Banks, hotels and fair organisers want something friendlier than a kiosk at the door: an armless reception robot with a screen for a face that drives up to a guest, turns its head, answers questions and leads the way. Our dealers rent these robots out by the week. They carry them in vans, dress them in bought plush headwear and repair them in their own workshops with hand tools. Covers, boards and battery must come out without disturbing the head.

Children will touch it. A standard 12 mm test finger must not reach the joints inside the moving head, and nothing under the chin may pinch hard. The robot must notice a step down before it reaches it, forwards or backwards. It works indoors, on polished floors, among people.

This is a middle-priced product: renters judge its looks closely, but dealers compare prices. We are a small builder of service robots. We can't pay for a hard mould for any piece longer than half a metre, and we have no welder.

| Need | Target or limit |
|---|---|
| Yearly volume | 300 |
| Footprint on the floor | within a 450 mm circle |
| Height without headwear | 1,300 mm at most |
| Middle of the screen | 900 to 1,100 mm above the floor |
| Lit screen | 9 inch diagonal or more |
| Mass | 25 kg at most |
| Speed | 0.6 m/s or more |
| Emergency stop from full speed, level floor, one switching element failed | within 250 mm |
| Floors | tile with friction 0.4; 3 mm edges from rest; 1:12 ramps |
| Tilted without overturning | 10° in any direction |
| Supply | 24 V battery, for the dealers' chargers |
| Running time | 8 h at a mean 40 W |
| Head movement | 35° to each side, 15° up |
| Headwear | up to 100 g |

---

**Tall, light and not allowed to fall**

The footprint and the screen height pull against each other. I put the screen's middle at 981 mm and make the body a cone 400 mm across at the foot. Everything heavy goes low: battery, motors, and a 6 mm steel chassis plate of about 4.5 kg. I aim at 20 kg; my tally comes to 21.4 kg without cables, with its centre about 327 mm up. An aluminium plate would save 3 kg, but it would raise that centre to about 364 mm and cost about a seventh of the overturning moment. I keep the steel.

Two driven wheels and one castor would be cheapest. With the axle 100 mm ahead of centre and the castor 150 behind, the nearest tipping edge lies 75 mm from the middle, so the robot balances at atan(75/327) = 13°. Four castors, 140 mm ahead of and behind a central axle, keep that edge at about 125 mm even with a castor trailing the wrong way: 21°. Four castors it is, as far out as they can swivel inside the skirt.

**Keeping the tyres on the floor**

Four castors and a rigid axle don't work on ramps. At the foot of a 1:12 ramp, with the castors trailing 12 mm, the wheels would hang 128 × 152 / 280 / 12 = 5.8 mm clear. So each gearmotor sits in its own sprung arm, which lets the wheel go 7 mm down and 6 up. A trailing arm pivoted across the robot would let driving and braking torque change the tyre load. I pivot both arms along the robot's middle line instead. The arms are one bent 3 mm steel part, turned round, and their ears nest on two 8 mm pins.

Two 31 N springs act 103 mm out and the wheel stands at 145, so the springs give 2 × 31 × 103/145 = 44 N. With the unit's own weight each tyre carries about 53 N. On tile the pair grips with 2 × 53 × 0.4 = 42 N. Climbing the ramp takes 210/12 = 17.5 N, rolling about 4 and a gentle start 11: 32 N, or 1.0 N m per wheel. The 24 V, 35 W gearmotors are rated at 1.5 N m and turn the 125 mm wheels at 107 rpm, which is 0.7 m/s. Where the shaft steps down to 10 mm, even the robot's whole 210 N on one tyre, with 84 N of sideways grip at the floor, bends it to only (210 × 17 + 84 × 62.5) / 98 = 90 MPa. Doubled for the notch that is 180, and even mild steel yields only at 235.

**Stopping, and seeing the edge**

The stop button has two contacts, and each alone cuts the motor rail and brakes. One drops a relay whose rest contact lays 3.3 ohms across the rail. The other shuts a series MOSFET and brings in a second resistor. I estimate 0.15 m to stop, and 0.21 m on one channel.

A distance sensor in the front looks down at 45° from 315 mm up. It meets the floor about 325 mm beyond the castors' furthest contact. Braking down a ramp on tile needs 0.7² / (2 × 1.14) = 0.21 m, so 0.11 m is left for reacting. Eight drop sensors, one to each side of each castor, guard the other directions. Reversing is held to 0.2 m/s.

**A head that turns with its cables inside**

A servo directly under the head would be simple, but it would fill the space the cables need. I set a stepper to one side and drive a hollow shaft by belt, 20 to 80 teeth. The shaft has a 20 mm bore and runs in two 30 × 47 × 9 bearings, 44 mm apart between centres. Head and neck have an inertia of about 0.05 kg m². Reaching 60°/s in 0.2 s takes 0.26 N m, against 1 N m rated.

For the nod, a yoke of two bent aluminium arms rises into the head. A geared servo drives one side; a hollow pivot in a 20 mm bearing carries the other and passes the cables. The head's 2.2 kg lies within 30 mm of the axis: 0.65 N m, plus about 0.1 for the heaviest headwear and 0.2 for starting. The servo is rated at 2.5 N m. If the robot is pushed sideways at the head until it tips, at about 22 N, each 3 mm arm sees 11 × 191 / 70 = 30 MPa across the screw holes in its foot, which is little for this sheet: it yields at about 190.

The head is closed underneath except for three slots, 6 to 8 mm wide, for the arms and cables. A soft EPDM cuff turns with the yoke and folds away if the chin comes down on a finger.

**Skins without long moulds**

The body covers are over 700 mm long, beyond our moulding limit. A one-piece cone would also have to come off over the head. I split it into a red front, a red rear and two white sides, all vacuum formed in 3 mm ABS and routed. That asks for an even wall and no moulded bosses, so steel brackets are bonded inside. The whites stand 3.5 mm proud and cover the reds' routed side edges almost down to the foot.

The head shells, the deck and the 443 mm sensor strip need bosses, pips, screw wells or fine holes, and they fit the limit, so they are moulded in ABS. The black acrylic face is laser cut; behind its window sits a 10.1 inch touch display. Structure is laser-cut and bent sheet, screwed to four 20 × 20 extrusions, so nothing needs welding. Shafts, pins and bearing housings are turned.

**Power, cables and order of work**

Eight hours at 40 W is 320 Wh. A 24 V, 15 Ah pack holds 360. It slides in behind a rear hatch and sits slightly aft, against the weight of the face. Cables climb both sides of the column through saddles. Those for the head go up the pan shaft, and all but the servo's leave through the idle pivot.

The chassis gets its blocks, tray and uprights first, then the drives with their springs already captive, the castors, and the shelves with their boards. The pan unit is built on its plate at the bench, belt included, and screwed on top. Deck, yoke and head follow, then the covers, and last the battery and its door. For service each white side loses one screw and lifts off its pegs. The reds then lose two screws each under the chassis and drop off theirs. The head stays put.

**Check against the brief**

- Footprint: met, 408 mm across the white covers.
- Height: met, 1,140 mm, and about 1,156 looking up.
- Screen: met, middle at 981 mm, 10.1 inch.
- Mass: met, 21.4 kg plus cables, though over the 20 kg I aimed at.
- Speed: met, 0.7 m/s.
- Emergency stop: 0.21 m on one channel by estimate; to be tested.
- 3 mm edges: the tyre needs friction 0.32 and has 0.4; two castors need 28 N of the 42. Met on paper, to be tested.
- Ramps: grip met, 32 N of the 42. Driving over a crest takes 5.8 mm of upward travel where there are 6, too close for tolerances. Just after reversing there, the castors can briefly ask for 6.3 mm, and the body rocks a little. The spring posts' shoulders must sit higher.
- 10° tilt: met, balance at about 17° once the sprung wheels have given way.
- Supply and running time: 24 V met, but the dealers must be asked whether their chargers give 29.4 V at under 3 A on a 5.5 × 2.1 mm plug. A new pack lasts 9 h at 40 W; once it has lost a ninth of its capacity it misses the 8 h, so it must be larger or be replaced by then. The mean draw is to be tested.
- Head movement: met, 40° to each side and 20° up.
- Headwear: met, within the servo's rating.
- Test finger: the slots keep it out; the cuff's pinch force is to be tested.
- Seeing steps: to be tested, above all on dark or shiny floors.
- Service: met for the covers, the battery and the boards in the body; the head isn't touched. Computer, camera and microphone board sit in the head, which must be opened for them; whether the buyer allows that is still to be asked.
- Tooling: met for 300 a year; the longest moulded piece is 443 mm, and nothing is welded.
- Price: not costed; parts, moulds and labour must be before release.

Two weak spots I can't accept; both must go before release. The model doesn't have either change yet: it still has the narrow foot, with the wheel travel and floor sensor described above, and no holding brakes. A guest who leans on the head with more than about 22 N still overturns the robot. The 450 mm circle and 25 kg allow 30 N at best, and guests lean harder than that, so their push has to be measured and the buyer asked for a foot wide enough to stand it, with more wheel travel for ramps and a floor sensor that looks further ahead.

There is no holding brake, so it must not be parked on a ramp, and a stop on one may not hold it. The motors' ends stand only 20 mm apart, so each tyre needs a brake above the chassis plate that holds without power, with a hand release for wheeling the robot to the van.

Two smaller points stay open. Without power, so after every emergency stop, the head sinks onto its buffers; the pinch test must cover that, and the tilt needs a brake if it pinches hard. The narrow neck slots leave the moulds shut-offs of under 1°, which may flash and need trimming; the moulder must agree to them, or the slots be milled instead.

design.py (build123d, millimetres) builds the pieces and their assembly, and ends with product, the parts list, where each made piece names the folder of its shop programs. Its other words: bodies: what moves as one, the first standing still; joins: how the copies of a body hold; joints: a tree, each at 0 in the pose drawn; stops: copies that meet at the end of a range; couples: gears, screws, belts and cables; rolls: how it runs on the floor; springs: their two ends; cables: drawn only; order: each copy with the way it comes from, and how far; show: about six seconds of the product at work; along: threaded on before the wire is fixed; yearly: how many are made in a year; spec: the ratings, loads, sizes and flows of such a product; drives: what moves each axis. Part 1 of 4:

FILE: design.py
"""Reception robot with a screen face: two drive wheels on sprung swing axles, four castors, and a head that pans and tilts."""

import functools
import math

from build123d import *


# ---- Axes. The robot faces -y; its left is +x.
PAN, TILT = -5, -3
PAN_RANGE, TILT_RANGE = (-40, 40), (-10, 20)  # from straight ahead
PAN_OVERRUN, TILT_OVERRUN = 5, 3  # the buffers stand so far beyond
HEAD_Z, TILT_Y = 981, -30
WHEEL_D, WHEEL_W, TRACK = 125, 30, 290
AXLE_Z = WHEEL_D / 2

# ---- Body: a cone with a sloping rim
FOOT_R, FOOT_Z, CONE = 200, 35, 5.3
RIM_Z, RIM_SLOPE = 793, 9
SKIN, PROUD, LAP = 3, 3.5, 12  # the white shells stand PROUD of the red panels and overlap them by LAP
SHELL_FOOT_Z, SHELL_MIDDLE = 32, 68
SHELL_FRONT = [(60, SHELL_FOOT_Z), (50, 45), (41, 80), (30, 155), (21, 255), (16, 360), (15, 470), (19, 600), (26, 685), (36, 745), (45, 774)]  # degrees from the front, height
SHELL_BACK = [(108, SHELL_FOOT_Z), (116, 60), (120, 160), (122, 450), (120, 720), (118, 780)]
SHELL_TOP = (52, 114)
REAR_HALF = 68  # degrees that the rear panel spans to each side
STRIP_W, STRIP_Z, STRIP_FLANGE, SEAM = 29, (245, 672), 8, 0.5
SPEAKER_Z, GRILLE_D, GRILLE_PITCH, SPEAKER_HOLES = 456, 57, 4.4, 46
SONAR_Z, SONAR_PITCH, SONAR_D, SONAR_HOLES = (612, 355), 22, 16, 50
SCOOP_W, SCOOP_Z, SCOOP_DEPTH, WINDOW_Z = 20, 260, 7, (301, 311)  # the floor sensor looks out of the window, down the scoop
FLOOR_SENSOR, FLOOR_DIP, FLOOR_HOLES = (0, -162, 315.5), 45, 34
SENSOR_DEPTH = 14  # from the skin to the bosses' ends
BUTTON_Z, BUTTON_D, LAMP_Z, LAMP_ANGLE = 193, 19, 222, 5
TAG, TAG_ANGLE, TAG_Z = (14, 10, 1), 9, 763
DOOR, DOOR_Z, HATCH = (212, 156), 168, (156, 122)
DOOR_SCREWS = [(180 + a, DOOR_Z + z) for a in (-30, 30) for z in (-45, 45)]
STOP_AT, SWITCH_AT, JACK_AT, REAR_SONAR_AT, REAR_SONAR_D = (180, 680), (168, 330), (192, 330), (180, 275), 18
LOCK_ANGLE, LOCK_Z, SHIM_D = 117.5, 450, 16  # one screw locks each white shell to the rear panel
LOCK_SCREWS = [(s * LOCK_ANGLE, LOCK_Z) for s in (1, -1)]
VENT_Z, VENT = [580 + 12 * k for k in range(4)], (90, 6.4)
BRACKET_W, BRACKET_T, BRACKET_FOOT, BRACKET_LEG, BRACKET_HOLE = 18, 1.5, 23, 26, 15
PEG_D, PEG_L, CHASSIS_PEG_L, PEG_HOLE, UNHOOK = 4, 8, 10, 4.5, 6  # UNHOOK frees a cover of its pegs: a red panel is lowered, a white shell lifted
COVER_FLOAT, RIM_GAP = 1.5, 1  # room for tolerances and heat: upward, and round the trim ring
BRACKETS = {"front": ((-17, 17), (-25, 25)), "rear": ((132, 228), (155, 205)), "left": ((66, 98), (70, 98)), "right": ((-66, -98), (-70, -98))}  # at the chassis, at the neck plate
PANELS, SHELLS = ("front", "rear"), ("left", "right")

# ---- Chassis and drives
CHASSIS_R, CHASSIS_Z, CHASSIS_T, PLATE = 187, 97, 6, 3
CHASSIS_TOP = CHASSIS_Z + CHASSIS_T
CASTOR_R, CASTOR_ANGLE, CASTOR_D, CASTOR_H, CASTOR_TRAIL = 159, 28.5, 50, 70, 12  # as far out as they can swivel inside the skirt
CASTOR_ANGLES = [side * angle for side in (-1, 1) for angle in (CASTOR_ANGLE, 180 - CASTOR_ANGLE)]
CASTOR_PAD, CASTOR_HOLES = (35, 50), (25, 38)
DROP_T, DROP_SPLAY, DROP_DIP, DROP_HOLES = 2, 18, 45, 37  # a drop sensor looks out under the skirt to each side of each castor
DROP_WING, DROP_NECK, DROP_HEAD, DROP_SOCKET = (117, 131), (26, 5.5), (46, 15), (8, 5, 6)  # DROP_WING: its two edges, from the robot's axis
CASTOR_BLOCK = (*CASTOR_PAD, CHASSIS_Z - CASTOR_H - DROP_T)
MOTOR_X, MOTOR_D, MOTOR_PCD, MOTOR_PILOT, AXLE_D = 121, 42, 35, 22, 10
HUB_X = TRACK / 2 - WHEEL_W / 2 - 2
PIVOT_Z, PIVOT_D, SWING = 53, 8, (-2.8, 2.4)  # both arms swing about the robot's middle line: 7 down and 6 up at a wheel
BLOCK, BLOCK_HOLES, BLOCK_DOWELS, BUSH_FLANGE, ARM_PLAY = (45, 20, 60), 16, 35, 1, 0.5
EAR_PITCH = PLATE + BUSH_FLANGE + ARM_PLAY
ARM_INSIDE, ARM_X, ARM_Z, ARM_EAR_R, ARM_EAR_SLOPE, TAB_Z, TAB_W = 26, 14, (35, 56), 10, 10, 64, 26
ARM_SIDES = (-ARM_INSIDE - EAR_PITCH - PLATE / 2, ARM_INSIDE + PLATE / 2)  # off centre, so that the ears of two like arms nest
BLOCK_Y = ARM_INSIDE + 2 * EAR_PITCH + BLOCK[1] / 2
SPRING_X, SPRING_Y, SPRING_OD, SPRING_WIRE, SPRING_COILS, SPRING_FREE = 103, 50, 16, 1.4, 5, 43.5  # 31 N each, two to an arm: the tyres bear half of the weight
POST_HEAD, POST_SPIGOT, POST_GUIDE = (18, 2), 8, 12
SPRING_L = CHASSIS_Z - POST_HEAD[1] - TAB_Z
DOWEL_D, DOWEL_HOLE, DOWEL_L = 4, 4.1, 14
WAY_X, WAY_Y, WAY_D, DROP_WAY = 68, 28, 20, (72, 84)
CHASSIS_WAYS = [(sx * x, sy * y) for x, y in ((WAY_X, WAY_Y), DROP_WAY) for sx in (-1, 1) for sy in (-1, 1)]
CLIP, EARTH_AT = (10, 8, 10), (-100, -20)
BATTERY, BATTERY_Y, MAT = (100, 162, 100), 21, 5  # set back, against the weight of the face
TRAY_T, TRAY_SIDE, HEAD_ROOM = 1.5, 40, 11
TRAY_SCREWS = [(x, BATTERY_Y + y) for x in (-32, 32) for y in (-55, 55)]
BATTERY_Z = CHASSIS_TOP + TRAY_T + MAT
PACK_PLUG, PACK_FUSE, PACK_SOCKET_X, PACK_SOCKET_Z = (15.6, 8.1, 24), (19, 5, 18), 22, 48  # XT60 and ATO blade fuse, on the end that faces the hatch

# ---- Column and boards
UPRIGHT, UPRIGHT_X, UPRIGHT_Y = 20, 65, 55
UPRIGHTS = [(x, y) for x in (-UPRIGHT_X, UPRIGHT_X) for y in (-UPRIGHT_Y, UPRIGHT_Y)]
SHEET, SHELF_L, SHELF_Z, SHELF_FLANGE, SHELF_SCREW = 2, 172, (280, 520), 26, 16
PRONG_X, PRONG_W, EDGE_TRIM = 38, 20, (20, 6, 9)  # each shelf bears on the front panel with two prongs
RETAINER_Z = 186
SADDLE, SADDLE_DROP = (32, 10, 24), 14
BOARD, BOARD_T, BOARD_HOLES, BOARD_Y, STANDOFF = (100, 78), 1.6, (88, 68), 42, 8
BOARD_AT = {"power": (BOARD_Y, SHELF_Z[0]), "driver": (-BOARD_Y, SHELF_Z[0]), "controller": (-BOARD_Y, SHELF_Z[1]), "audio": (BOARD_Y, SHELF_Z[1])}
MIC_BOARD, MIC_HOLES, BOARD_CORNER = (128, 20), 72, 3
SOCKETS = {  # where each plug stands on its board
    "power": {"battery": (43, 21), "switch": (43, 1), "motors": (43, -20), "stop": (-4, 33), "charge": (25, 33), "head": (-44, 19), "audio": (-44, 6), "logic": (-44, -17)},
    "driver": {"supply": (0, 32), "left": (44, 20), "right": (-44, 20), "pan": (44, -14), "tilt": (-44, -18), "logic": (0, -34)},
    "controller": {"left": (45, 21), "sonar 3": (45, 5), "sonar 1": (45, -8), "sonar 2": (45, -21), "right": (-45, 20), "supply": (-45, -14),
                   "panel": (-29, -34), "floor": (14, -34), "home": (31, -34), "driver": (-15, 34), "head": (18, 34),
                   **{f"drop {k + 1}": (8 * k - 20, -22) for k in range(8)}},
    "audio": {"supply": (-44, 8), "speaker": (-44, -20), "line": (44, -20)},
    "mic": {"out": (0, 0)}}

# ---- Pan
NECK_R, NECK_Z = 128, 727
NECK_TOP = NECK_Z + PLATE
PAN_BEARING = (30, 47, 9)  # 6906
HOUSING_D, HOUSING_H, HOUSING_FLANGE, HOUSING_PCD = 56, 53, (80, 6), 68
SHAFT_Z, SHAFT_BORE, SHAFT_FLAT, FLANGE_D, FLANGE_T, FLANGE_PCD, SPIGOT_D = NECK_Z + HOUSING_H, 20, 13.5, 56, 8, 42, 26
YOKE_Z = 790
RING_H, STOP_ARM_R, STOP_ARM_W, PAN_BUFFER_R = 6, 66, 14, 48
BUFFER, BUFFER_CORE, BUFFER_L = 12, 8, 10
STOP_ARM_Z = NECK_Z - RING_H - SHEET
PULLEY_H, PULLEY_TEETH, BELT_PITCH, BELT_W, NUT_H = 18, (20, 80), 2, 6, 7
BELT_Z = STOP_ARM_Z - 7.5
NUT_Z = STOP_ARM_Z - PULLEY_H - NUT_H
STEPPER_Y, STEPPER_HOLES = 67.3, 31  # NEMA 17, on a belt of 240
HOME_Y, HOME_HOLES = -72, 19
DECK_POSTS, DECK_POST_H = [(x, y) for x in (-48, 48) for y in (-38, 38)], 50
NECK_WAYS = [(-88, 0), (88, 0)]

# ---- Deck and collar
WALL = 2.5
TRIM_T, TRIM_W, DISH_R, DISH_DEPTH = 2, 4.4, 121, 31
HUMP_R, HUMP_CORNER, HUMP_Z = 91, 20, NECK_TOP + DECK_POST_H + WALL
COLLAR_R, COLLAR_Z, COLLAR_FLARE, COLLAR_TOP = 96, 795, 5, (808, 826, 840)  # its top edge at the front, side and back
COLLAR_SCREWS, COLLAR_WALL, COLLAR_BORE_R, COLLAR_PLATE_R = (72, 36), 1.5, 74, 85
COLLAR_CORNER = 10  # its round foot runs clear of the deck's dish, which rises behind it

# ---- Tilt
YOKE_X, YOKE_W, YOKE_HEAD_R, YOKE_BORE, YOKE_HOLES = 53, 56, 42, 36, 34
SERVO_HOLES = [(y, z) for y in (-YOKE_HOLES / 2, YOKE_HOLES / 2) for z in (YOKE_HOLES / 2, -41)]
CHEEK_X, CHEEK_H, CHEEK_BACK, CHEEK_FLANGE, CHEEK_HOLES, WELL_HOLES = 60, 84, 100, 26, (152, 44), (90, 60)
HORN_PCD, PIVOT_BORE, TILT_BEARING, TILT_BUFFER_R = 28, 14, (20, 32, 7), 34  # 6804
CHEEK_BORE, CHEEK_SPIGOT = 18, (17.9, 1.8)
SEAT_T, FRICTION_GAP, FRICTION_D, SOFT_T = 6, 1.7, 39, 2

# ---- Head: rounded squares (half width, half height, fullness) about its middle
HEAD_WAIST, HEAD_RIM = (166, 159, 2.2), (150, 151.5, 2.65)
FACE_Y, HEAD_BACK, HEAD_WALL, BEAD, RIM_W = -131, 148, 2.7, 6, 11
FACE_T = 3
LEDGE_Y = FACE_Y + FACE_T + 0.5
NECK_SLOT, NECK_SLOT_Y = (6, 8), (-72, 89)  # under the head, for the yoke's arms and the cables: width at the ends and at the seam
SCREEN, DISPLAY, DISPLAY_HOLES = (217, 136), (235, 150), (200, 110)  # the lit area, the touch glass, the bosses
SCREEN_MARGIN, GLASS_GAP = 1, 2  # GLASS_GAP: round the touch glass in the shell
CAMERA_Z, CAMERA_D, CAMERA_HOLES, CAMERA_SCREW_Z, CAMERA_Y = 127, 14, 26, 117, -118
MIC_Z, MIC_PITCH, MIC_D, MIC_Y = 97, 36, 2, -119
CARRIER_Y, CARRIER, CARRIER_HOLES, COMPUTER_HOLES = -112, (220, 200), (160, 180), (88, 60)
WELL_D = 10

# ---- Ears: x, z on the head; half width, half thickness; slope of the spine, roll; where the lining begins and ends across the width
EAR_Y, BAND = -65, (76, 22, 4)
UPRIGHT_EAR = [(-46, 140, 36, 14, 90, 90, -0.5, -0.4), (-51, 190, 41, 16, 90, 90, -0.7, 0.45), (-66, 232, 47, 16, 90, 90, -0.8, 0.7), (-83, 278, 49, 15, 90, 90, -0.85, 0.75),
               (-95, 322, 42, 13, 90, 90, -0.85, 0.72), (-108, 363, 26, 10, 90, 90, -0.8, 0.7), (-118, 404, 6, 4, 90, 90, -0.4, 0.7)]
FLOPPED_EAR = [(32, 144, 24, 22, 70, 35, -0.6, -0.2), (48, 180, 29, 27, 56, 30, -0.8, 0.2), (76, 211, 36, 27, 45, 22, -0.8, 0.5), (108, 237, 40, 24, 28, 8, -0.8, 0.7),
               (150, 249, 40, 20, 6, 17, -0.8, 0.75), (198, 248, 31, 16, -4, 32, -0.85, 0.7), (241, 241, 14, 8, -10, 55, -0.8, 0.6)]
BELLS, BELL_D = [(-36, -81, 162.5), (43, -86, 160)], 14
BOW_LOOP, BOW_KNOT, BOW_LEANS = (22, 11, 4), 5, (-5, -20)  # each bell hangs at a ribbon bow


def sin(degrees):
    return math.sin(math.radians(degrees))


def cos(degrees):
    return math.cos(math.radians(degrees))


def tan(degrees):
    return math.tan(math.radians(degrees))


def corners(width, height):
    """The four corners of a centred hole pattern."""
    return [(x * width / 2, y * height / 2) for x in (-1, 1) for y in (-1, 1)]


def ring_of(diameter, start=45):
    """Four holes on a pitch circle."""
    return [(diameter / 2 * cos(start + 90 * k), diameter / 2 * sin(start + 90 * k)) for k in range(4)]


def about(angle, radius):
    """A point in plan, so many degrees to the left of straight ahead."""
    return radius * sin(angle), -radius * cos(angle)


def across(y):
    """The upright plane at y, with x to the right and its normal toward the front."""
    return Plane.XZ.offset(-y)


def turned(profile):
    """The half section (radius, z) of a round piece."""
    with BuildSketch(Plane.XZ) as section:
        with BuildLine():
            Polyline(profile, close=True)
        make_face()
    return section.sketch


# ================================================================ Body skin

def cone_r(z):
    return FOOT_R - (z - FOOT_Z) * tan(CONE)


def rim_z(angle, out):
    """Height at which the rim's plane meets the cone, grown by out."""
    dip = cos(angle) * tan(RIM_SLOPE)
    return RIM_Z - (cone_r(RIM_Z) + out) * dip / (1 - dip * tan(CONE))


def on_skin(angle, z, out=0.0):
    """The plane that touches the cone there, its normal outward."""
    normal = Vector(*about(angle, cos(CONE)), sin(CONE))
    return Plane(Vector(*about(angle, cone_r(z)), z) + normal * out, x_dir=(cos(angle), sin(angle), 0), z_dir=normal)


@functools.cache
def cone(out):
    """The body, solid and grown by out; its seam lies at the back."""
    with BuildPart() as solid:
        for z in (FOOT_Z - 25, RIM_Z / 2, RIM_Z + 45):
            with BuildSketch(Plane((0, 0, z), x_dir=(0, 1, 0), z_dir=(0, 0, 1))):
                Circle(cone_r(z) + out)
        loft()
    return solid.part


def skin(outline, out, wall):
    """What an outline, seen from the front, cuts from a wall of the cone."""
    with BuildPart() as patch:
        extrude(Plane.XZ * outline, FOOT_R + 20, dir=(0, -1, 0))
        add(cone(out), mode=Mode.INTERSECT)
        add(cone(out - wall), mode=Mode.SUBTRACT)
    return patch.part


def seen(points, out=0.0, middle=0):
    """Points (angle, z) of the cone as the trimming router sees them from the angle middle."""
    return [((cone_r(z) + out) * sin(angle - middle), z) for angle, z in points]


def rim_points(first, last, out, rise):
    return [(a, rim_z(a, out) + rise) for a in (first + (last - first) * k / 10 for k in range(11))]


def strip_outline(grow=0.0):
    with BuildSketch() as outline:
        with Locations((0, sum(STRIP_Z) / 2)):
            RectangleRounded(STRIP_W + 2 * grow, STRIP_Z[1] - STRIP_Z[0] + 2 * grow, 8 + grow)
        with Locations((0, SPEAKER_Z)):
            Circle(GRILLE_D / 2 + grow)
        fillet([v for v in outline.vertices() if 10 < abs(v.Y - SPEAKER_Z) < GRILLE_D], 14 - grow)
    return outline.sketch


def front_outline():
    """The hourglass, with a margin under each white shell."""
    margin = [(a + math.degrees(LAP / cone_r(z)), z) for a, z in SHELL_FRONT[2:-1]]
    top = rim_points(SHELL_TOP[0] + 5, -SHELL_TOP[0] - 5, 0, -RIM_GAP)
    edge = seen([(SHELL_FRONT[0][0] + 2, FOOT_Z), *margin, top[0]])
    with BuildSketch() as outline:
        with BuildLine():
            Spline(edge)
            Spline(seen(top))
            Spline([(-x, z) for x, z in edge])
            Line(edge[0], (-edge[0][0], FOOT_Z))
        make_face()
        add(strip_outline(SEAM), mode=Mode.SUBTRACT)
    return outline.sketch


def rear_outline():
    top = seen(rim_points(180 - REAR_HALF, 180 + REAR_HALF, -SKIN, -COVER_FLOAT), -SKIN, 180)
    foot = (cone_r(FOOT_Z) - SKIN) * sin(REAR_HALF)
    with BuildSketch() as outline:
        with BuildLine():
            Spline(top)
            Line(top[0], (-foot, FOOT_Z))
            SagittaArc((-foot, FOOT_Z), (foot, FOOT_Z), 5)  # clears a ramp
            Line((foot, FOOT_Z), top[-1])
        make_face()
        with Locations((0, DOOR_Z)):
            RectangleRounded(*HATCH, 8, mode=Mode.SUBTRACT)
        with Locations([(0, z) for z in VENT_Z]):
            SlotOverall(*VENT, mode=Mode.SUBTRACT)
    return outline.sketch


def shell_outline(side):
    """The white oval: side 1 is the left one."""
    top = rim_points(*SHELL_TOP, PROUD, TRIM_T)
    front, back, top = ([(side * x, z) for x, z in seen(p, PROUD - SKIN, SHELL_MIDDLE)] for p in (SHELL_FRONT + top[:1], SHELL_BACK + top[-1:], top))
    with BuildSketch() as outline:
        with BuildLine():
            Spline(front)
            Spline(top)
            Spline(back)
            Line(front[0], back[0])
        make_face()
    return outline.sketch


def door_outline():
    with BuildSketch() as outline:
        with Locations((0, DOOR_Z)):
            Rectangle(*DOOR)
    return outline.sketch


FRONT_HOLES = [(0, BUTTON_Z, BUTTON_D + 0.5), (-LAMP_ANGLE, LAMP_Z, 3.1), (LAMP_ANGLE, LAMP_Z, 3.1)]  # angle from the panel's middle, z, diameter
DOOR_HOLES = [(a - 180, z, 4.5) for a, z in DOOR_SCREWS]
REAR_DEVICES = ((STOP_AT, 22.5), (SWITCH_AT, 20.5), (JACK_AT, 8.2), (REAR_SONAR_AT, REAR_SONAR_D + 0.5))  # the first: 22 mm panel device
REAR_HOLES = [(a - 180, z, d) for (a, z), d in REAR_DEVICES] + DOOR_HOLES + [(s * (180 - LOCK_ANGLE), LOCK_Z, 4.5) for s in (-1, 1)]
DOOR_OUT = SKIN + 0.05


def shell_holes(side):
    return [(side * (LOCK_ANGLE - SHELL_MIDDLE), LOCK_Z, 4.5)]


def panel(outline, out, holes=()):
    """A formed piece of the cone, facing -y, trimmed along y and drilled square to its skin."""
    with BuildPart() as piece:
        add(skin(outline, out, SKIN))
        for angle, z, diameter in holes:
            with Locations(on_skin(angle, z, out)):
                Cylinder(diameter / 2, 4 * SKIN, mode=Mode.SUBTRACT)
    return piece.part


def make_front_panel():
    return panel(front_outline(), 0, FRONT_HOLES)


def make_rear_panel():
    return panel(rear_outline(), 0, REAR_HOLES)


def make_left_shell():
    return panel(shell_outline(1), PROUD, shell_holes(1))


def make_right_shell():
    with BuildPart() as shell:
        add(make_left_shell())
        mirror(about=Plane.YZ, mode=Mode.REPLACE)
    return shell.part


def make_battery_door():
    return panel(door_outline(), DOOR_OUT, DOOR_HOLES)


def sensor_y(z):
    """Where a sensor's bosses end behind the strip."""
    return -round(cone_r(z) - SENSOR_DEPTH)


SPEAKER_Y = sensor_y(SPEAKER_Z) + 3
SONAR_SCREWS = [(0, sensor_y(z), z + s * SONAR_HOLES / 2) for z in SONAR_Z for s in (-1, 1)]
FLOOR_PLANE = Plane(FLOOR_SENSOR, x_dir=(1, 0, 0), z_dir=(0, -cos(FLOOR_DIP), -sin(FLOOR_DIP)))
FLOOR_SCREWS, FLOOR_PILOT = [(s * FLOOR_HOLES / 2, 0) for s in (-1, 1)], (1.7, 5.5)
SPEAKER_SCREWS = [(x, SPEAKER_Y, SPEAKER_Z + z) for x, z in corners(SPEAKER_HOLES, SPEAKER_HOLES)]
GASKET_GAP, DUCT_R, FLANGE_OUT, SCOOP_WALL = 1.4, 25, -SKIN - 0.1, 2.6


def scoop(grow):
    """The hollow under the floor sensor's window, grown by so much. Its ramp runs out in the skin."""
    foot, head = Vector(0, -cone_r(SCOOP_Z), SCOOP_Z), Vector(0, SCOOP_DEPTH - cone_r(WINDOW_Z[0]), WINDOW_Z[0])
    low = SCOOP_Z - 4 - grow
    with BuildPart() as hollow:
        with BuildSketch(across(foot.Y - 2)):
            with Locations((0, (low + WINDOW_Z[0]) / 2)):
                RectangleRounded(SCOOP_W + 2 * grow, WINDOW_Z[0] - low + 1, 0.5 + grow)
        extrude(amount=-20, taper=1.5)
        split(bisect_by=Plane(foot, z_dir=Vector(1, 0, 0).cross(head - foot)).offset(-grow))
    return hollow.part


def moulded_strip():
    """The sensor strip as it leaves the mould."""
    grille = [(GRILLE_PITCH * (i + j % 2 / 2), GRILLE_PITCH * sin(60) * j) for i in range(-6, 7) for j in range(-6, 7)]
    with BuildPart() as strip:
        with BuildSketch(across(FLOOR_SENSOR[1] + 3)):  # pads for the floor sensor
            with Locations([(x, FLOOR_SENSOR[2] - 1) for x, _ in FLOOR_SCREWS]):
                RectangleRounded(4.6, 11, 1.5)
        extrude(amount=14, taper=-1)
        split(bisect_by=FLOOR_PLANE)
        for x, y, z in SONAR_SCREWS + SPEAKER_SCREWS:  # bosses
            with Locations(Plane((x, y, z), z_dir=(0, -1, 0))):
                Cone(2.9, 3.3, 22, align=(Align.CENTER, Align.CENTER, Align.MIN))
        with Locations(Plane((0, SPEAKER_Y - GASKET_GAP, SPEAKER_Z), z_dir=(0, -1, 0))):  # the speaker's duct
            Cone(DUCT_R + 2, DUCT_R + 2.3, 22, align=(Align.CENTER, Align.CENTER, Align.MIN))
            Cone(DUCT_R + 0.3, DUCT_R, 22, align=(Align.CENTER, Align.CENTER, Align.MIN), mode=Mode.SUBTRACT)
        add(scoop(SCOOP_WALL))
        add(behind_strip(), mode=Mode.INTERSECT)
        add(strip_wall())
        add(scoop(0), mode=Mode.SUBTRACT)
        with BuildSketch(Plane.XZ.offset(100)):
            with Locations([(x, SPEAKER_Z + z) for x, z in grille if math.hypot(x, z) < DUCT_R - 2]):
                Circle(1.1)
            with Locations([(0, z + s * SONAR_PITCH / 2) for z in SONAR_Z for s in (-1, 1)]):
                Circle(SONAR_D / 2 + 0.25)
            with Locations((0, sum(WINDOW_Z) / 2 - 0.25)):
                RectangleRounded(SCOOP_W + 0.5, WINDOW_Z[1] - WINDOW_Z[0] + 0.5, 0.5)
        extrude(amount=100, mode=Mode.SUBTRACT)
        for spots, depth in ((SONAR_SCREWS, 10.5), (SPEAKER_SCREWS, 8.5)):
            with Locations([Plane(p, z_dir=(0, -1, 0)) for p in spots]):
                Cone(1.25, 1.1, depth, align=(Align.CENTER, Align.CENTER, Align.MIN), mode=Mode.SUBTRACT)
    return strip.part


def make_sensor_strip():
    """Flush in the front panel, bonded by its flange from behind."""
    with BuildPart() as strip:
        add(moulded_strip())
        with Locations(FLOOR_PLANE), Locations(FLOOR_SCREWS):  # drilled
            Cylinder(FLOOR_PILOT[0] / 2, FLOOR_PILOT[1], align=(Align.CENTER, Align.CENTER, Align.MIN), mode=Mode.SUBTRACT)
    return strip.part


def strip_wall():
    with BuildPart() as wall:
        add(skin(strip_outline(), 0, SKIN + 1))
        add(skin(strip_outline(STRIP_FLANGE), FLANGE_OUT, 2))
        add(skin(strip_outline(-2.2), 0.3 - SKIN, 6), mode=Mode.SUBTRACT)
    return wall.part


def behind_strip():
    """All that lies behind the middle of the strip's wall."""
    with BuildPart() as room:
        add(cone(FLANGE_OUT - 1.2))
        add(skin(strip_outline(-1), -1.4, 10))
    return room.part


def make_tag():
    """The small brass plate under the rim."""
    with BuildPart() as tag:
        with BuildSketch():
            RectangleRounded(*TAG[:2], 1.5)
        extrude(amount=TAG[2])
    return tag.part


def make_shell_bracket():
    """Its leg is bonded to a cover in a jig; its foot takes a screw or a peg"""
    leg = Vector(sin(CONE), -cos(CONE)) * BRACKET_LEG
    back = Vector(-cos(CONE), -sin(CONE)) * BRACKET_T
    heel = (-BRACKET_T * tan(45 - CONE / 2), -BRACKET_T)
    with BuildPart() as bracket:
        with BuildSketch(Plane.XZ) as section:
            with BuildLine():
                FilletPolyline((-BRACKET_FOOT, 0), (0, 0), leg, radius=2 * BRACKET_T)
                FilletPolyline((-BRACKET_FOOT, -BRACKET_T), heel, leg + back, radius=BRACKET_T)
                Line((-BRACKET_FOOT, 0), (-BRACKET_FOOT, -BRACKET_T))
                Line(leg, leg + back)
            make_face()
        extrude(amount=BRACKET_W / 2, both=True)
        with BuildSketch():
            with Locations((-BRACKET_HOLE, 0)):
                SlotOverall(7, 4.5, rotation=90)
        extrude(amount=-BRACKET_T, mode=Mode.SUBTRACT)
    return bracket.part


def bracket_r(cover, z):
    """Radius of a bracket's corner: its leg's edges lie on the cover's inside."""
    inside = cone_r(z) - SKIN + PROUD * (cover in SHELLS)
    return math.sqrt(inside ** 2 - (BRACKET_W / 2) ** 2) - 0.05


def bracket_tops(cover):
    """A red panel is screwed up under the chassis; a white shell stands on it."""
    return (CHASSIS_Z, NECK_Z - COVER_FLOAT) if cover in PANELS else (CHASSIS_TOP + BRACKET_T, NECK_TOP + COVER_FLOAT + BRACKET_T)


def bracket_holes(covers, level):
    """level: 0 at the chassis, 1 at the neck plate."""
    return [about(a, bracket_r(cover, bracket_tops(cover)[level]) - BRACKET_HOLE) for cover in covers for a in BRACKETS[cover][level]]


BRACKET_SCREWS, PANEL_PEGS, CHASSIS_PEGS, SHELL_PEGS = (bracket_holes(covers, level) for covers in (PANELS, SHELLS) for level in (0, 1))
INSERT_HOLE = 5  # the hole that an M4 x 6 heat-set insert asks for; its knurl, which is wider, melts into the wall


def make_nut_block():
    """Bonded inside the rear panel, for a screw of the door or of a white shell"""
    with BuildPart() as block:
        with BuildSketch(Plane.XY.offset(-9)):
            RectangleRounded(16, 24, 3)
        extrude(amount=10)
        with Locations((0, 0, SKIN - cone_r(DOOR_Z + 50))):
            Cylinder(cone_r(DOOR_Z + 50) - SKIN, 30, rotation=(90, 0, 0), mode=Mode.INTERSECT)
        Cylinder(INSERT_HOLE / 2, 20, mode=Mode.SUBTRACT)
    return block.part


# ================================================================ Deck and collar

RIM_PLANE = Plane((0, -cone_r(RIM_Z) * tan(RIM_SLOPE) * tan(CONE), 0), x_dir=(1, 0, 0), z_dir=(0, -sin(RIM_SLOPE), cos(RIM_SLOPE)))
RIM_R = round(cone_r(RIM_Z)) - RIM_GAP
TRIM_INSIDE = (RIM_R - TRIM_W, RIM_R / cos(RIM_SLOPE) - TRIM_W)


def make_trim_ring():
    with BuildPart() as ring:
        with BuildSketch():
            Ellipse(RIM_R, RIM_R / cos(RIM_SLOPE))
            Ellipse(*TRIM_INSIDE, mode=Mode.SUBTRACT)
        extrude(amount=TRIM_T)
    return ring.part


def under_deck(inset):
    """All that lies under the deck's top face, lowered by inset: a sloping dish round an upright hump."""
    brim, lip, top = TRIM_T + WALL - inset, DISH_R + inset * tan(22.5), HUMP_Z - RIM_Z - inset
    with BuildPart() as solid:
        with BuildSketch(Plane(RIM_PLANE.origin, x_dir=(1, 0, 0), z_dir=-RIM_PLANE.y_dir)) as dish:
            Polygon((0, -140), (260, -140), (260, brim), (lip, brim), (lip - DISH_DEPTH - 9, brim - DISH_DEPTH - 9), (0, brim - DISH_DEPTH - 9), align=None)
        revolve(axis=Axis(RIM_PLANE.origin, RIM_PLANE.z_dir))
        with BuildSketch(Plane.XZ) as hump:
            Polygon((0, top - 80), (HUMP_R - inset + 9, top - 80), (HUMP_R - inset, top), (0, top), align=None)
            fillet(hump.vertices().group_by(Axis.Y)[-1].sort_by(Axis.X)[-1], HUMP_CORNER - inset)
        revolve(axis=Axis.Z)
    return solid.part


def make_deck():
    with BuildPart() as deck:
        add(under_deck(0))
        add(under_deck(WALL), mode=Mode.SUBTRACT)
        with Locations((0, RIM_PLANE.origin.Y)):
            Cylinder(RIM_R - 1.8, 200, mode=Mode.INTERSECT)
        with Locations(RIM_PLANE), Locations([((TRIM_INSIDE[0] - 1.4) * cos(a), (TRIM_INSIDE[1] - 1.4) * sin(a), TRIM_T + 0.5) for a in range(30, 360, 60)]):
            Cone(0.8, 1.4, 2, align=(Align.CENTER, Align.CENTER, Align.MAX))  # pips that centre the trim ring
        Cylinder(FLANGE_D / 2 + 2, 100, mode=Mode.SUBTRACT)
        with Locations(DECK_POSTS):
            Cylinder(2.25, 100, mode=Mode.SUBTRACT)
    return deck.part


def collar_r(z):
    return COLLAR_R + (z + YOKE_Z - COLLAR_Z) * tan(COLLAR_FLARE)


def above_collar():
    """Side view of the room that the nodding head needs over the collar."""
    front, side, back = (z - YOKE_Z for z in COLLAR_TOP)
    with BuildSketch(Plane.YZ) as room:
        with BuildLine():
            ThreePointArc((-COLLAR_R - 6, front - 1), (0, side), (COLLAR_R + 6, back))
            Polyline((COLLAR_R + 6, back), (160, back), (160, 90), (-160, 90), (-160, front - 1), (-COLLAR_R - 6, front - 1))
        make_face()
    return room.sketch


def collar_cup(inset):
    """The collar, solid and smaller by inset."""
    low, high = inset - PLATE - COLLAR_WALL, COLLAR_TOP[2] - YOKE_Z + 5
    with BuildPart() as cup:
        revolve(turned([(0, low), (collar_r(low) - inset, low), (collar_r(high) - inset, high), (0, high)]), Axis.Z)
        fillet(cup.edges().filter_by(GeomType.CIRCLE).sort_by(Axis.Z)[0], COLLAR_CORNER - inset)
    return cup.part


def make_collar():
    """A soft cuff that turns with the yoke. It folds away from a finger that the chin comes down on."""
    with BuildPart() as collar:
        add(collar_cup(0))
        add(collar_cup(COLLAR_WALL), mode=Mode.SUBTRACT)
        extrude(above_collar(), 160, both=True, mode=Mode.SUBTRACT)
        Cylinder(COLLAR_BORE_R, 20, mode=Mode.SUBTRACT)
    return collar.part


def make_collar_plate():
    """Carries the collar under the yoke, and stays 25 clear of the head through its range"""
    with BuildPart() as plate:
        with BuildSketch():
            Circle(COLLAR_PLATE_R)
            Circle(FLANGE_D / 2 + 0.5, mode=Mode.SUBTRACT)
            holes(corners(*COLLAR_SCREWS), 3.4)
        extrude(amount=PLATE)
    return plate.part


# ================================================================ Head skin

def squircle(shape, angle):
    half_width, half_height, fullness = shape
    return (abs(cos(angle) / half_width) ** fullness + abs(sin(angle) / half_height) ** fullness) ** (-1 / fullness)


def front_r(y, angle):
    """The head narrows from its waist to the rim, with a degree of draft at least."""
    length, waist = -FACE_Y - BEAD, squircle(HEAD_WAIST, angle)
    return waist + y * tan(1) - (waist - squircle(HEAD_RIM, angle) - length * tan(1)) * (-y / length) ** 2


def slice_at(y, radius):
    """A section of the head at y; radius is a function of the angle."""
    points = [(radius(a) * cos(a), y, radius(a) * sin(a)) for a in range(-90, 270, 10)]
    return Face(Wire([Edge.make_spline([Vector(p) for p in points], periodic=True, parameters=list(range(37)))]))


def rim_slice(y, inset):
    return slice_at(y, lambda a: squircle(HEAD_RIM, a) - inset)


def waist_slice(inset):
    return slice_at(0, lambda a: squircle(HEAD_WAIST, a) - inset)


@functools.cache
def front_body(inset):
    """The front half of the head, solid and smaller all round by inset: flank, round bead, and the recess for the face."""
    with BuildPart() as body:
        loft([slice_at(y, lambda a: front_r(y, a) - inset) for y in ((FACE_Y + BEAD) * k / 4 for k in range(5))])
        loft([rim_slice(FACE_Y + BEAD - (BEAD - inset) * sin(t), BEAD - (BEAD - inset) * cos(t)) for t in (0, 20, 40, 60, 80)])
        extrude(rim_slice(LEDGE_Y + inset, RIM_W - inset * 0.8), 10, dir=(0, -1, 0), mode=Mode.SUBTRACT)
    return body.part


@functools.cache
def rear_body(inset):
    """The dome, solid and smaller all round by inset."""
    with BuildPart() as body:
        loft([slice_at((HEAD_BACK - inset) * sin(t), lambda a: (squircle(HEAD_WAIST, a) - inset) * (cos(t) - tan(1.5) * sin(t))) for t in (84 * k / 10 for k in range(11))])
    return body.part


def neck_slots():
    """Too narrow for a finger"""
    (end, seam), (front, back) = NECK_SLOT, NECK_SLOT_Y
    with BuildPart() as slots:
        with BuildSketch(Plane.XY.offset(-260)):
            with GridLocations(YOKE_X - PLATE / 2, 0, 3, 1):
                Polygon((-end / 2, front), (end / 2, front), (seam / 2, 0), (end / 2, back), (-end / 2, back), (-seam / 2, 0), align=None)
        extrude(amount=150)
    return slots.part


MIC_X = [MIC_PITCH * (k - 1.5) for k in range(4)]
CAMERA_SCREWS = [(s * CAMERA_HOLES / 2, CAMERA_Y, CAMERA_SCREW_Z) for s in (-1, 1)]
MIC_SCREWS = [(s * MIC_HOLES / 2, MIC_Y, MIC_Z) for s in (-1, 1)]
CARRIER_SCREWS = [(x, CARRIER_Y, z) for x, z in corners(*CARRIER_HOLES)]


def face_openings(window, radius):
    """Screen, camera, the pinholes beside it, and the row of microphone ports under it."""
    with BuildSketch() as openings:
        RectangleRounded(*window, radius)
        with Locations((0, CAMERA_Z)):
            Circle(CAMERA_D / 2 + 0.25)
        with Locations([(x, z) for x in MIC_X for z in (MIC_Z, CAMERA_Z)]):
            Circle(MIC_D / 2 + 0.1)
    return openings.sketch


def make_head_front():
    bosses = [(p, 4.6) for p in CARRIER_SCREWS] + [(p, 2.5) for p in CAMERA_SCREWS + MIC_SCREWS] + [((x, MIC_Y, MIC_Z), 2.5) for x in MIC_X]
    with BuildPart() as shell:
        add(front_body(0))
        add(front_body(HEAD_WALL), mode=Mode.SUBTRACT)
        extrude(waist_slice(1.3), 3, dir=(0, -1, 0), mode=Mode.SUBTRACT)  # rabbet for the rear shell's tongue
        for point, radius in bosses:
            with BuildSketch(Plane(point, z_dir=(0, -1, 0))):
                Circle(radius)
            extrude(amount=point[1] - LEDGE_Y - 1, taper=-1)
        extrude(across(LEDGE_Y - 1) * face_openings([size + 2 * GLASS_GAP for size in DISPLAY], GLASS_GAP), 12, dir=(0, 1, 0), mode=Mode.SUBTRACT)
        with Locations([Plane(p, z_dir=(0, 1, 0)) for p in CARRIER_SCREWS]):
            Cone(INSERT_HOLE / 2 - 0.08, INSERT_HOLE / 2 + 0.02, 11, align=(Align.CENTER, Align.CENTER, Align.MAX), mode=Mode.SUBTRACT)
        with Locations([Plane(p, z_dir=(0, 1, 0)) for p in CAMERA_SCREWS + MIC_SCREWS]):
            Cylinder(0.85, 2 * 5.6, mode=Mode.SUBTRACT)
        add(neck_slots(), mode=Mode.SUBTRACT)
    return shell.part


def wells(grow):
    """The four screw wells in the dome, grown by so much"""
    with BuildPart() as solid:
        with Locations([Plane((x, CHEEK_BACK + HEAD_WALL - grow, z), z_dir=(0, 1, 0)) for x, z in corners(*WELL_HOLES)]):
            Cone(WELL_D / 2 + grow * 0.7, WELL_D / 2 + grow * 0.7 + 1, 50, align=(Align.CENTER, Align.CENTER, Align.MIN))
    return solid.part


def make_head_rear():
    with BuildPart() as room:
        add(rear_body(HEAD_WALL))
        add(wells(HEAD_WALL), mode=Mode.SUBTRACT)
    with BuildPart() as shell:
        add(rear_body(0))
        extrude(waist_slice(1.5), 2.7, dir=(0, -1, 0))  # tongue
        add(room.part, mode=Mode.SUBTRACT)
        extrude(waist_slice(HEAD_WALL), 3, dir=(0, -1, 0), mode=Mode.SUBTRACT)
        add(wells(0), mode=Mode.SUBTRACT)
        with BuildSketch(across(CHEEK_BACK - 1)):
            with GridLocations(*WELL_HOLES, 2, 2):
                Circle(2.25)
            with Locations([(0, -30 - 9 * k) for k in range(4)]):  # vents
                SlotOverall(56, 3.5)
        extrude(amount=-60, mode=Mode.SUBTRACT)
        add(neck_slots(), mode=Mode.SUBTRACT)
    return shell.part


def make_face_panel():
    with BuildPart() as face:
        extrude(Plane.XZ.to_local_coords(rim_slice(0, RIM_W + 0.4)), FACE_T, dir=(0, 0, 1))
        extrude(face_openings([size + 2 * SCREEN_MARGIN for size in SCREEN], 0.8), FACE_T, mode=Mode.SUBTRACT)
    return face.part


def make_display_gasket():
    """Between the face panel and the border of the touch glass"""
    with BuildPart() as gasket:
        with BuildSketch():
            RectangleRounded(*(size - 1 for size in DISPLAY), 3)
            RectangleRounded(*(size + 2 * SCREEN_MARGIN + 2 for size in SCREEN), 1, mode=Mode.SUBTRACT)
        extrude(amount=SOFT_T)
    return gasket.part


# ================================================================ Rabbit-ear band, a bought accessory

def ear_slice(row, points):
    """A section square to an ear's spine, through points (across, toward the lined side)."""
    x, z, _, _, slope, roll = row[:6]
    up = Vector(-sin(slope), 0, cos(slope))
    wide, lined = Vector(0, -cos(roll), 0) + up * sin(roll), Vector(0, -sin(roll), 0) - up * cos(roll)
    spots, half = [Vector(x, EAR_Y, z) + wide * u + lined * v for u, v in points], len(points) // 2
    return Face(Wire([Edge.make_spline(side, parameters=list(range(half + 1))) for side in (spots[:half + 1], spots[half:] + spots[:1])]))


def cupped(u):
    """The ear's hollow side, in half thicknesses, at u half widths from its spine."""
    return (1.7 * u * u - 0.1) * math.sqrt(1 - u * u)


def crown(y, grow):
    return slice_at(y, lambda a: front_r(y, a) + grow)


def make_ear_band():
    with BuildPart() as band:
        loft([crown(EAR_Y + s * BAND[1] / 2, BAND[2]) for s in (-1, 1)])
        loft([crown(EAR_Y + s * (BAND[1] / 2 + 1), 0.15) for s in (-1, 1)], mode=Mode.SUBTRACT)
        with Locations((0, EAR_Y, 150)):
            Box(BAND[0], 40, 60, mode=Mode.INTERSECT)
    return band.part


def plush(rows):
    with BuildPart() as ear:
        loft([ear_slice(r, [(r[2] * cos(t), r[3] * (cupped(cos(t)) if t < 180 else sin(t))) for t in range(0, 360, 15)]) for r in rows])
        loft([crown(EAR_Y + s * 38, 0.5) for s in (-1, 1)], mode=Mode.SUBTRACT)
        add(make_ear_band(), mode=Mode.SUBTRACT)
    return ear.part


def lining(rows):
    sections = []
    for r in rows:
        spots = [((r[6] + r[7]) / 2 + (r[7] - r[6]) / 2 * cos(t), sin(t)) for t in range(0, 360, 20)]
        sections.append(ear_slice(r, [(r[2] * u, r[3] * cupped(u) + 0.9 + 0.9 * side) for u, side in spots]))
    with BuildPart() as satin:
        loft(sections)
        loft([crown(EAR_Y + s * 38, BAND[2] + 3) for s in (-1, 1)], mode=Mode.SUBTRACT)
    return satin.part


def make_upright_ear():
    return plush(UPRIGHT_EAR)


def make_upright_lining():
    return lining(UPRIGHT_EAR)


def make_flopped_ear():
    return plush(FLOPPED_EAR)


def make_flopped_lining():
    return lining(FLOPPED_EAR)


def make_bell():
    with BuildPart() as bell:
        Sphere(BELL_D / 2)
        with Locations((0, -BELL_D / 2, -2)):
            Box(BELL_D, 7, 1.2, mode=Mode.SUBTRACT)
    return bell.part


def make_bow():
    """Two loops of ribbon and their knot. Origin: in the middle of the bell that hangs under it."""
    length, height, width = BOW_LOOP
    with BuildPart() as bow:
        with BuildSketch(Plane.XZ):
            with Locations((0, BELL_D / 2 + BOW_KNOT / 2)):
                Circle(BOW_KNOT / 2)
                with PolarLocations(length / 2 + 1, 2, start_angle=10, angular_range=160, endpoint=True):
                    Ellipse(length / 2, height / 2)
                    Ellipse(length / 2 - 3, height / 2 - 2.5, mode=Mode.SUBTRACT)
        extrude(amount=width)
    return bow.part


# ================================================================ Chassis and drives

CLINCH_HOLE = {4: 5.4, 5: 6.4}
STANDOFF_HOLE = 4.2
BASE = (Align.CENTER, Align.CENTER, Align.MIN)
HANGING = (Align.CENTER, Align.CENTER, Align.MAX)
CASTORS = [Pos(*about(a, CASTOR_R), CASTOR_H) for a in CASTOR_ANGLES]
CASTOR_SEATS = [place * Rot(Z=a) for place, a in zip(CASTORS, CASTOR_ANGLES)]  # their -y points outward
CASTOR_SCREWS = [tuple((seat * Pos(p)).position)[:2] for seat in CASTOR_SEATS for p in corners(*CASTOR_HOLES)]
BLOCK_SCREWS, BLOCK_PINS = ([(x, s * BLOCK_Y) for s in (-1, 1) for x in (-pitch / 2, pitch / 2)] for pitch in (BLOCK_HOLES, BLOCK_DOWELS))
SPRING_POSTS = [(s * SPRING_X, y) for s in (1, -1) for y in (-SPRING_Y, SPRING_Y)]
WINGS = [Pos(0, CASTOR_R) * Rot(Z=s * DROP_SPLAY) for s in (-1, 1)]  # on a drop bracket
DROP_TAB = Pos(0, -DROP_WING[1], 2 * DROP_T) * Rot(X=-DROP_DIP) * Pos(0, 0, -2 * DROP_T) * Rot(X=180)  # on a wing: where its bend ends, z along the beam
DROP_SEATS = [wing * DROP_TAB * Pos(0, DROP_NECK[1] + DROP_HEAD[1] / 2) for wing in WINGS]
DROP_SCREWS = [(s * DROP_HOLES / 2, 0) for s in (-1, 1)]


def holes(points, diameter):
    """Round holes in the sketch that is open."""
    with Locations(points):
        Circle(diameter / 2, mode=Mode.SUBTRACT)


def bent(path, thickness, plane):
    """Section of a strip bent at right angles, inner radius one thickness; path is its middle line."""
    def side(shift):
        points = [Vector(p) for p in path]
        normals = [Vector(-(b - a).normalized().Y, (b - a).normalized().X) for a, b in zip(points, points[1:])]
        return [p + n * shift for p, n in zip(points, [normals[0], *(a + b for a, b in zip(normals, normals[1:])), normals[-1]])]

    left, right = side(thickness / 2), side(-thickness / 2)
    with BuildSketch() as section:
        with BuildLine():
            Polyline(left + right[::-1], close=True)
        make_face()
        for k in range(1, len(path) - 1):
            turns_left = (left[k] - left[k - 1]).cross(left[k + 1] - left[k]).Z > 0
            for corner, inner in ((left[k], turns_left), (right[k], not turns_left)):
                fillet(section.vertices().sort_by_distance(corner)[0], thickness if inner else 2 * thickness)
    return plane * section.sketch


def make_chassis_plate():
    with BuildPart() as plate:
        with BuildSketch():
            Circle(CHASSIS_R)
            with GridLocations(TRACK, 0, 2, 1):
                RectangleRounded(WHEEL_W + 12, 120, 8, mode=Mode.SUBTRACT)
            holes(SPRING_POSTS, POST_SPIGOT + 0.3)
            holes(CHASSIS_WAYS, WAY_D)
            holes(UPRIGHTS + BLOCK_SCREWS, 5.5)  # drilled
            holes(CHASSIS_PEGS, DOWEL_D)  # reamed
            holes(CASTOR_SCREWS, 4.5)  # drilled
            holes(BLOCK_PINS, DOWEL_HOLE)  # drilled
            holes([*BRACKET_SCREWS, EARTH_AT], 4)  # tapped
            holes(TRAY_SCREWS, 3)  # tapped
        extrude(amount=CHASSIS_T)
    return plate.part


def make_castor_block():
    """Brings a castor down to the floor; the small wheel swivels inside the skirt."""
    with BuildPart() as block:
        Box(*CASTOR_BLOCK, align=BASE)
        with GridLocations(*CASTOR_HOLES, 2, 2):
            Cylinder(2.25, CASTOR_BLOCK[2], align=BASE, mode=Mode.SUBTRACT)
    return block.part


def drop_wing(side):
    """Reaches from the pad to a sensor's tab, which is bent up so that the beam meets the floor outside the skirt. Origin: on the robot's axis."""
    (inner, outer), (neck, neck_l) = DROP_WING, DROP_NECK
    with BuildPart() as wing:
        with BuildSketch() as plan:
            Polygon((side * neck / 2, -outer), (side * neck / 2, -inner), (-side * inner * tan(DROP_SPLAY), -inner), (-side * outer * tan(DROP_SPLAY), -outer), align=None)
            fillet(plan.vertices().sort_by_distance((side * neck / 2, -inner))[0], 4)
        extrude(amount=DROP_T, dir=(0, 0, 1))
        with BuildSketch(across(-outer)):
            Rectangle(neck, DROP_T, align=(Align.CENTER, Align.MIN))
        revolve(axis=Axis((0, -outer, 2 * DROP_T), (-1, 0, 0)), revolution_arc=DROP_DIP)
        with BuildSketch(Plane(DROP_TAB)):
            Rectangle(neck, neck_l, align=(Align.CENTER, Align.MIN))
            with Locations((0, neck_l + DROP_HEAD[1] / 2)):
                RectangleRounded(*DROP_HEAD, 3)
                RectangleRounded(DROP_SOCKET[0] + 2, DROP_SOCKET[1] + 2, 1, mode=Mode.SUBTRACT)  # passes the socket and its plug
                holes(DROP_SCREWS, 3)  # tapped
        extrude(amount=-DROP_T)
    return wing.part


def make_drop_bracket():
    """Lies between a castor and its block, and aims two drop sensors. Origin: on the castor's axis."""
    with BuildPart() as bracket:
        with BuildSketch():
            with Locations((0, -CASTOR_PAD[1] / 2)):
                RectangleRounded(CASTOR_PAD[0], CASTOR_PAD[1] + 10, 4, align=(Align.CENTER, Align.MIN))
            holes(corners(*CASTOR_HOLES), 4.5)
        extrude(amount=DROP_T)
        for side, place in zip((-1, 1), WINGS):
            with Locations(place):
                add(drop_wing(side))
    return bracket.part


BUSH = (PIVOT_D, 10, PLATE + BUSH_FLANGE)  # bore, outside, length

def make_swing_arm():
    """A channel round one gearmotor, with a tab to each side for a spring. Its pivot lies along the travel, so driving and
    braking don't change the wheel's load. Drawn as the left one, from the pivot; the right one is the same, turned round."""
    (front, back), (low, high), axle_z = ARM_SIDES, (z - PIVOT_Z for z in ARM_Z), AXLE_Z - PIVOT_Z
    floor, tab, reach, wall = low + PLATE / 2, TAB_Z - PIVOT_Z - PLATE / 2, SPRING_Y + TAB_W / 2, MOTOR_X + PLATE / 2
    crest = (ARM_EAR_R * sin(ARM_EAR_SLOPE), ARM_EAR_R * cos(ARM_EAR_SLOPE))
    root = crest[0] + (crest[1] - high) / tan(ARM_EAR_SLOPE)
    with BuildPart() as arm:
        extrude(bent([(-reach, tab), (front, tab), (front, floor), (back, floor), (back, tab), (reach, tab)], PLATE, Plane.YZ.offset(ARM_X)), SPRING_X + TAB_W / 2 - ARM_X, dir=(1, 0, 0))
        with Locations((SPRING_X - TAB_W / 2, 0, high)):
            Box(SPRING_X, 3 * reach, MOTOR_D, align=(Align.MAX, Align.CENTER, Align.MIN), mode=Mode.SUBTRACT)
        extrude(bent([(SPRING_X, floor), (wall, floor), (wall, axle_z + MOTOR_D / 2)], PLATE, Plane.XZ), MOTOR_D / 2, both=True)
        fillet(arm.edges().filter_by(Axis.X).group_by(Axis.Z)[-1], 6)
        fillet([e for e in arm.edges().filter_by(Axis.Z) if abs(e.center().Y) > SPRING_Y], 4)
        with BuildSketch(across(front), across(back)):  # ears
            Circle(ARM_EAR_R)
            Polygon((0, -ARM_EAR_R), (root, -ARM_EAR_R), (root, high), crest, align=None)
            Circle(BUSH[1] / 2, mode=Mode.SUBTRACT)  # reamed in line after bending
        extrude(amount=PLATE / 2, both=True)
        with BuildSketch(Plane.YZ.offset(MOTOR_X)):
            with Locations((0, axle_z)):
                Circle(MOTOR_PILOT / 2 + 0.15)
                with Locations(ring_of(MOTOR_PCD)):
                    Circle(2.25)
        extrude(amount=PLATE, mode=Mode.SUBTRACT)
        with BuildSketch(Plane.XY.offset(tab)):
            with Locations(SPRING_POSTS[:2]):
                SlotOverall(12, 9, rotation=90)
        extrude(amount=PLATE, both=True, mode=Mode.SUBTRACT)
    return arm.part


BLOCK_TAP = (12, 17)  # thread, drill
BLOCK_REAM, LEAD_IN = DOWEL_L - 4, 0.5


def make_pivot_block():
    """Hangs under the chassis, one ahead of the arms and one behind; origin on the pivot."""
    top = CHASSIS_Z - PIVOT_Z
    with BuildPart() as block:
        with Locations((0, 0, top)):
            Box(*BLOCK, align=HANGING)
        Cylinder(PIVOT_D / 2, BLOCK[1], rotation=(90, 0, 0), mode=Mode.SUBTRACT)  # reamed
        chamfer(block.edges().filter_by(GeomType.CIRCLE), LEAD_IN)
        with Locations([(s * BLOCK_HOLES / 2, 0, top) for s in (-1, 1)]):
            Cylinder(2.5, BLOCK_TAP[0], align=HANGING, mode=Mode.SUBTRACT)
            Cylinder(2.1, BLOCK_TAP[1], align=HANGING, mode=Mode.SUBTRACT)
        with Locations([(s * BLOCK_DOWELS / 2, 0, top) for s in (-1, 1)]):
            Cylinder(DOWEL_D / 2, BLOCK_REAM, align=HANGING, mode=Mode.SUBTRACT)  # reamed
    return block.part


PIN_GRIP = BLOCK[1] + 2 * EAR_PITCH + 1.2
PIN_R = PIVOT_D / 2 - 0.02
PIN_GROOVE = (3, PIN_GRIP, 0.9)  # radius, from, width: for a DIN 6799 size 6 clip
PIN_OUTSIDE = [(5.5, -2.5), (6, -2), (6, 0), (PIN_R, 0), (PIN_R, PIN_GRIP + 2.5), (PIN_R - 0.6, PIN_GRIP + 3.1)]


def groove(radius, start, width):
    return turned([(radius, start), (radius + 4, start), (radius + 4, start + width), (radius, start + width)])


def make_pivot_pin():
    with BuildPart() as pin:
        revolve(turned([(0, PIN_OUTSIDE[0][1]), *PIN_OUTSIDE, (0, PIN_OUTSIDE[-1][1])]), Axis.Z)
        revolve(groove(*PIN_GROOVE), Axis.Z, mode=Mode.SUBTRACT)
    return pin.part


def tab_z(swing, below):
    """Height of the swinging arm's tab at the outer edge of a stop, so far below its top face."""
    return round(PIVOT_Z + (SPRING_X + POST_GUIDE / 2) * tan(swing) + (TAB_Z - below - PIVOT_Z) / cos(swing), 1)


POST_Z, POST_STEP, POST_TOP = tab_z(SWING[0], PLATE), tab_z(SWING[1], 0), CHASSIS_TOP - 0.5
POST_OUTSIDE = [(r, z - POST_Z) for r, z in (
    (3.2, POST_Z), (3.5, POST_Z + 0.3), (3.5, POST_STEP), (POST_GUIDE / 2, POST_STEP), (POST_GUIDE / 2, TAB_Z + SPRING_L), (POST_HEAD[0] / 2, TAB_Z + SPRING_L), (POST_HEAD[0] / 2, CHASSIS_Z),
    (POST_SPIGOT / 2, CHASSIS_Z), (POST_SPIGOT / 2, POST_TOP - 1), (POST_SPIGOT / 2 - 1, POST_TOP))]
POST_L, POST_TAP = POST_TOP - POST_Z, (11, 15)  # thread, drill


def make_spring_post():
    """Keeps the spring captive on the arm. Its shoulder stops the arm upward, its washer downward."""
    with BuildPart() as post:
        revolve(turned([(0, 0), *POST_OUTSIDE, (0, POST_L)]), Axis.Z)
        with Locations(Plane.XY, Plane((0, 0, POST_L), z_dir=(0, 0, -1))):
            Cylinder(2, POST_TAP[0], align=BASE, mode=Mode.SUBTRACT)
            Cylinder(1.65, POST_TAP[1], align=BASE, mode=Mode.SUBTRACT)
    return post.part


def ring(outside, bore, height):
    with BuildPart() as piece:
        with BuildSketch():
            Circle(outside / 2)
            Circle(bore / 2, mode=Mode.SUBTRACT)
        extrude(amount=height)
    return piece.part


def make_spring():
    return ring(SPRING_OD, SPRING_OD - 2 * SPRING_WIRE, SPRING_L)


def make_battery_tray():
    """Two sides, and a front wall that hooks over the pack."""
    half, front, back = BATTERY[0] / 2 + 2 + TRAY_T / 2, BATTERY_Y - BATTERY[1] / 2 - TRAY_T / 2, BATTERY_Y + BATTERY[1] / 2 - 2
    top = TRAY_T + MAT + BATTERY[2] + 1 + TRAY_T / 2
    with BuildPart() as tray:
        extrude(bent([(-half, TRAY_SIDE), (-half, TRAY_T / 2), (half, TRAY_T / 2), (half, TRAY_SIDE)], TRAY_T, across(back)), back - front - 8, dir=(0, -1, 0))
        extrude(bent([(front + 20, TRAY_T / 2), (front, TRAY_T / 2), (front, top), (front + 20, top)], TRAY_T, Plane.YZ), BATTERY[0] / 2 - 8, both=True)
        with Locations(TRAY_SCREWS):
            Cylinder(1.7, 4 * TRAY_T, mode=Mode.SUBTRACT)
        with Locations(BLOCK_SCREWS):
            Cylinder(HEAD_ROOM / 2, 4 * TRAY_T, mode=Mode.SUBTRACT)
    return tray.part


def make_battery_mat():
    with BuildPart() as mat:
        with BuildSketch():
            with Locations((0, BATTERY_Y)):
                RectangleRounded(BATTERY[0] - 6, BATTERY[1] - 6, 4)
            holes(TRAY_SCREWS + BLOCK_SCREWS, HEAD_ROOM)
        extrude(amount=MAT)
    return mat.part


BACK_Y = UPRIGHT_Y + UPRIGHT / 2
PAD, STRAP_W = (80, 20, 4), 22
STRAP_Y = BATTERY_Y + BATTERY[1] / 2 + 0.75 * PAD[2]


def make_battery_strap():
    """From the rear uprights round the pack's end, with a lip over it. Origin: between its screws."""
    half, ear, back = BATTERY[0] / 2 + 2.5 + TRAY_T / 2, UPRIGHT_X + 9, STRAP_Y - BACK_Y + TRAY_T / 2
    lip = BATTERY_Z + BATTERY[2] + TRAY_T / 2 - RETAINER_Z
    with BuildPart() as strap:
        extrude(bent([(-ear, TRAY_T / 2), (-half, TRAY_T / 2), (-half, back), (half, back), (half, TRAY_T / 2), (ear, TRAY_T / 2)], TRAY_T, Plane.XY), STRAP_W / 2, both=True)
        fillet([e for e in strap.edges().filter_by(Axis.Y) if abs(e.center().X) > UPRIGHT_X], 4)
        extrude(bent([(back, 0), (back, lip), (back - 22, lip)], TRAY_T, Plane.YZ), BATTERY[0] / 2 - 8, both=True)
        with Locations([Plane((s * UPRIGHT_X, 0, 0), z_dir=(0, 1, 0)) for s in (-1, 1)]):
            Cylinder(2.75, 4 * TRAY_T, mode=Mode.SUBTRACT)
    return strap.part


def make_battery_pad():
    with BuildPart() as pad:
        with BuildSketch():
            RectangleRounded(*PAD[:2], 2)
        extrude(amount=PAD[2])
    return pad.part


# ================================================================ Column

UPRIGHT_L, UPRIGHT_CORE, UPRIGHT_TAP = NECK_Z - CHASSIS_TOP, 4.2, 16
UPRIGHT_CROSS = [z - SHELF_SCREW - CHASSIS_TOP for z in SHELF_Z]


def upright_section():
    """20 x 20 profile, slot 6."""
    slot = [(3.1, 10.5), (3.1, 8.2), (5.5, 8.2), (5.5, 6.6), (2.8, 3.9)]
    with BuildSketch() as section:
        RectangleRounded(UPRIGHT, UPRIGHT, 1)
        with PolarLocations(0, 4):
            Polygon(*slot[::-1], *((-x, y) for x, y in slot), align=None, mode=Mode.SUBTRACT)
        Circle(UPRIGHT_CORE / 2, mode=Mode.SUBTRACT)
    return section.sketch


def make_upright():
    with BuildPart() as upright:
        extrude(upright_section(), UPRIGHT_L, dir=(0, 0, 1))
        with Locations((0, 0, 0), (0, 0, UPRIGHT_L)):
            Cylinder(2.5, 2 * UPRIGHT_TAP, mode=Mode.SUBTRACT)
        with Locations([Plane((0, 0, z), z_dir=(1, 0, 0)) for z in UPRIGHT_CROSS]):
            Cylinder(2.25, UPRIGHT + 2, mode=Mode.SUBTRACT)
        with Locations(Plane((0, 0, RETAINER_Z - CHASSIS_TOP), z_dir=(0, 1, 0))):
            Cylinder(2, UPRIGHT + 2, mode=Mode.SUBTRACT)  # tapped
    return upright.part


SHELF_X = UPRIGHT_X - UPRIGHT / 2
SHELF_POSTS = [(x, s * BOARD_Y + y) for s in (-1, 1) for x, y in corners(*BOARD_HOLES)]


def prong_tip(z, side):
    """Where a shelf's prong ends, square to the front panel; its z points at the panel."""
    inside = cone_r(z - SHEET / 2) - SKIN
    angle = side * math.degrees(math.asin(PRONG_X / inside))
    return Plane((*about(angle, inside - EDGE_TRIM[1] / 2), z - SHEET / 2), x_dir=(cos(angle), sin(angle), 0), z_dir=(*about(angle, 1), 0))
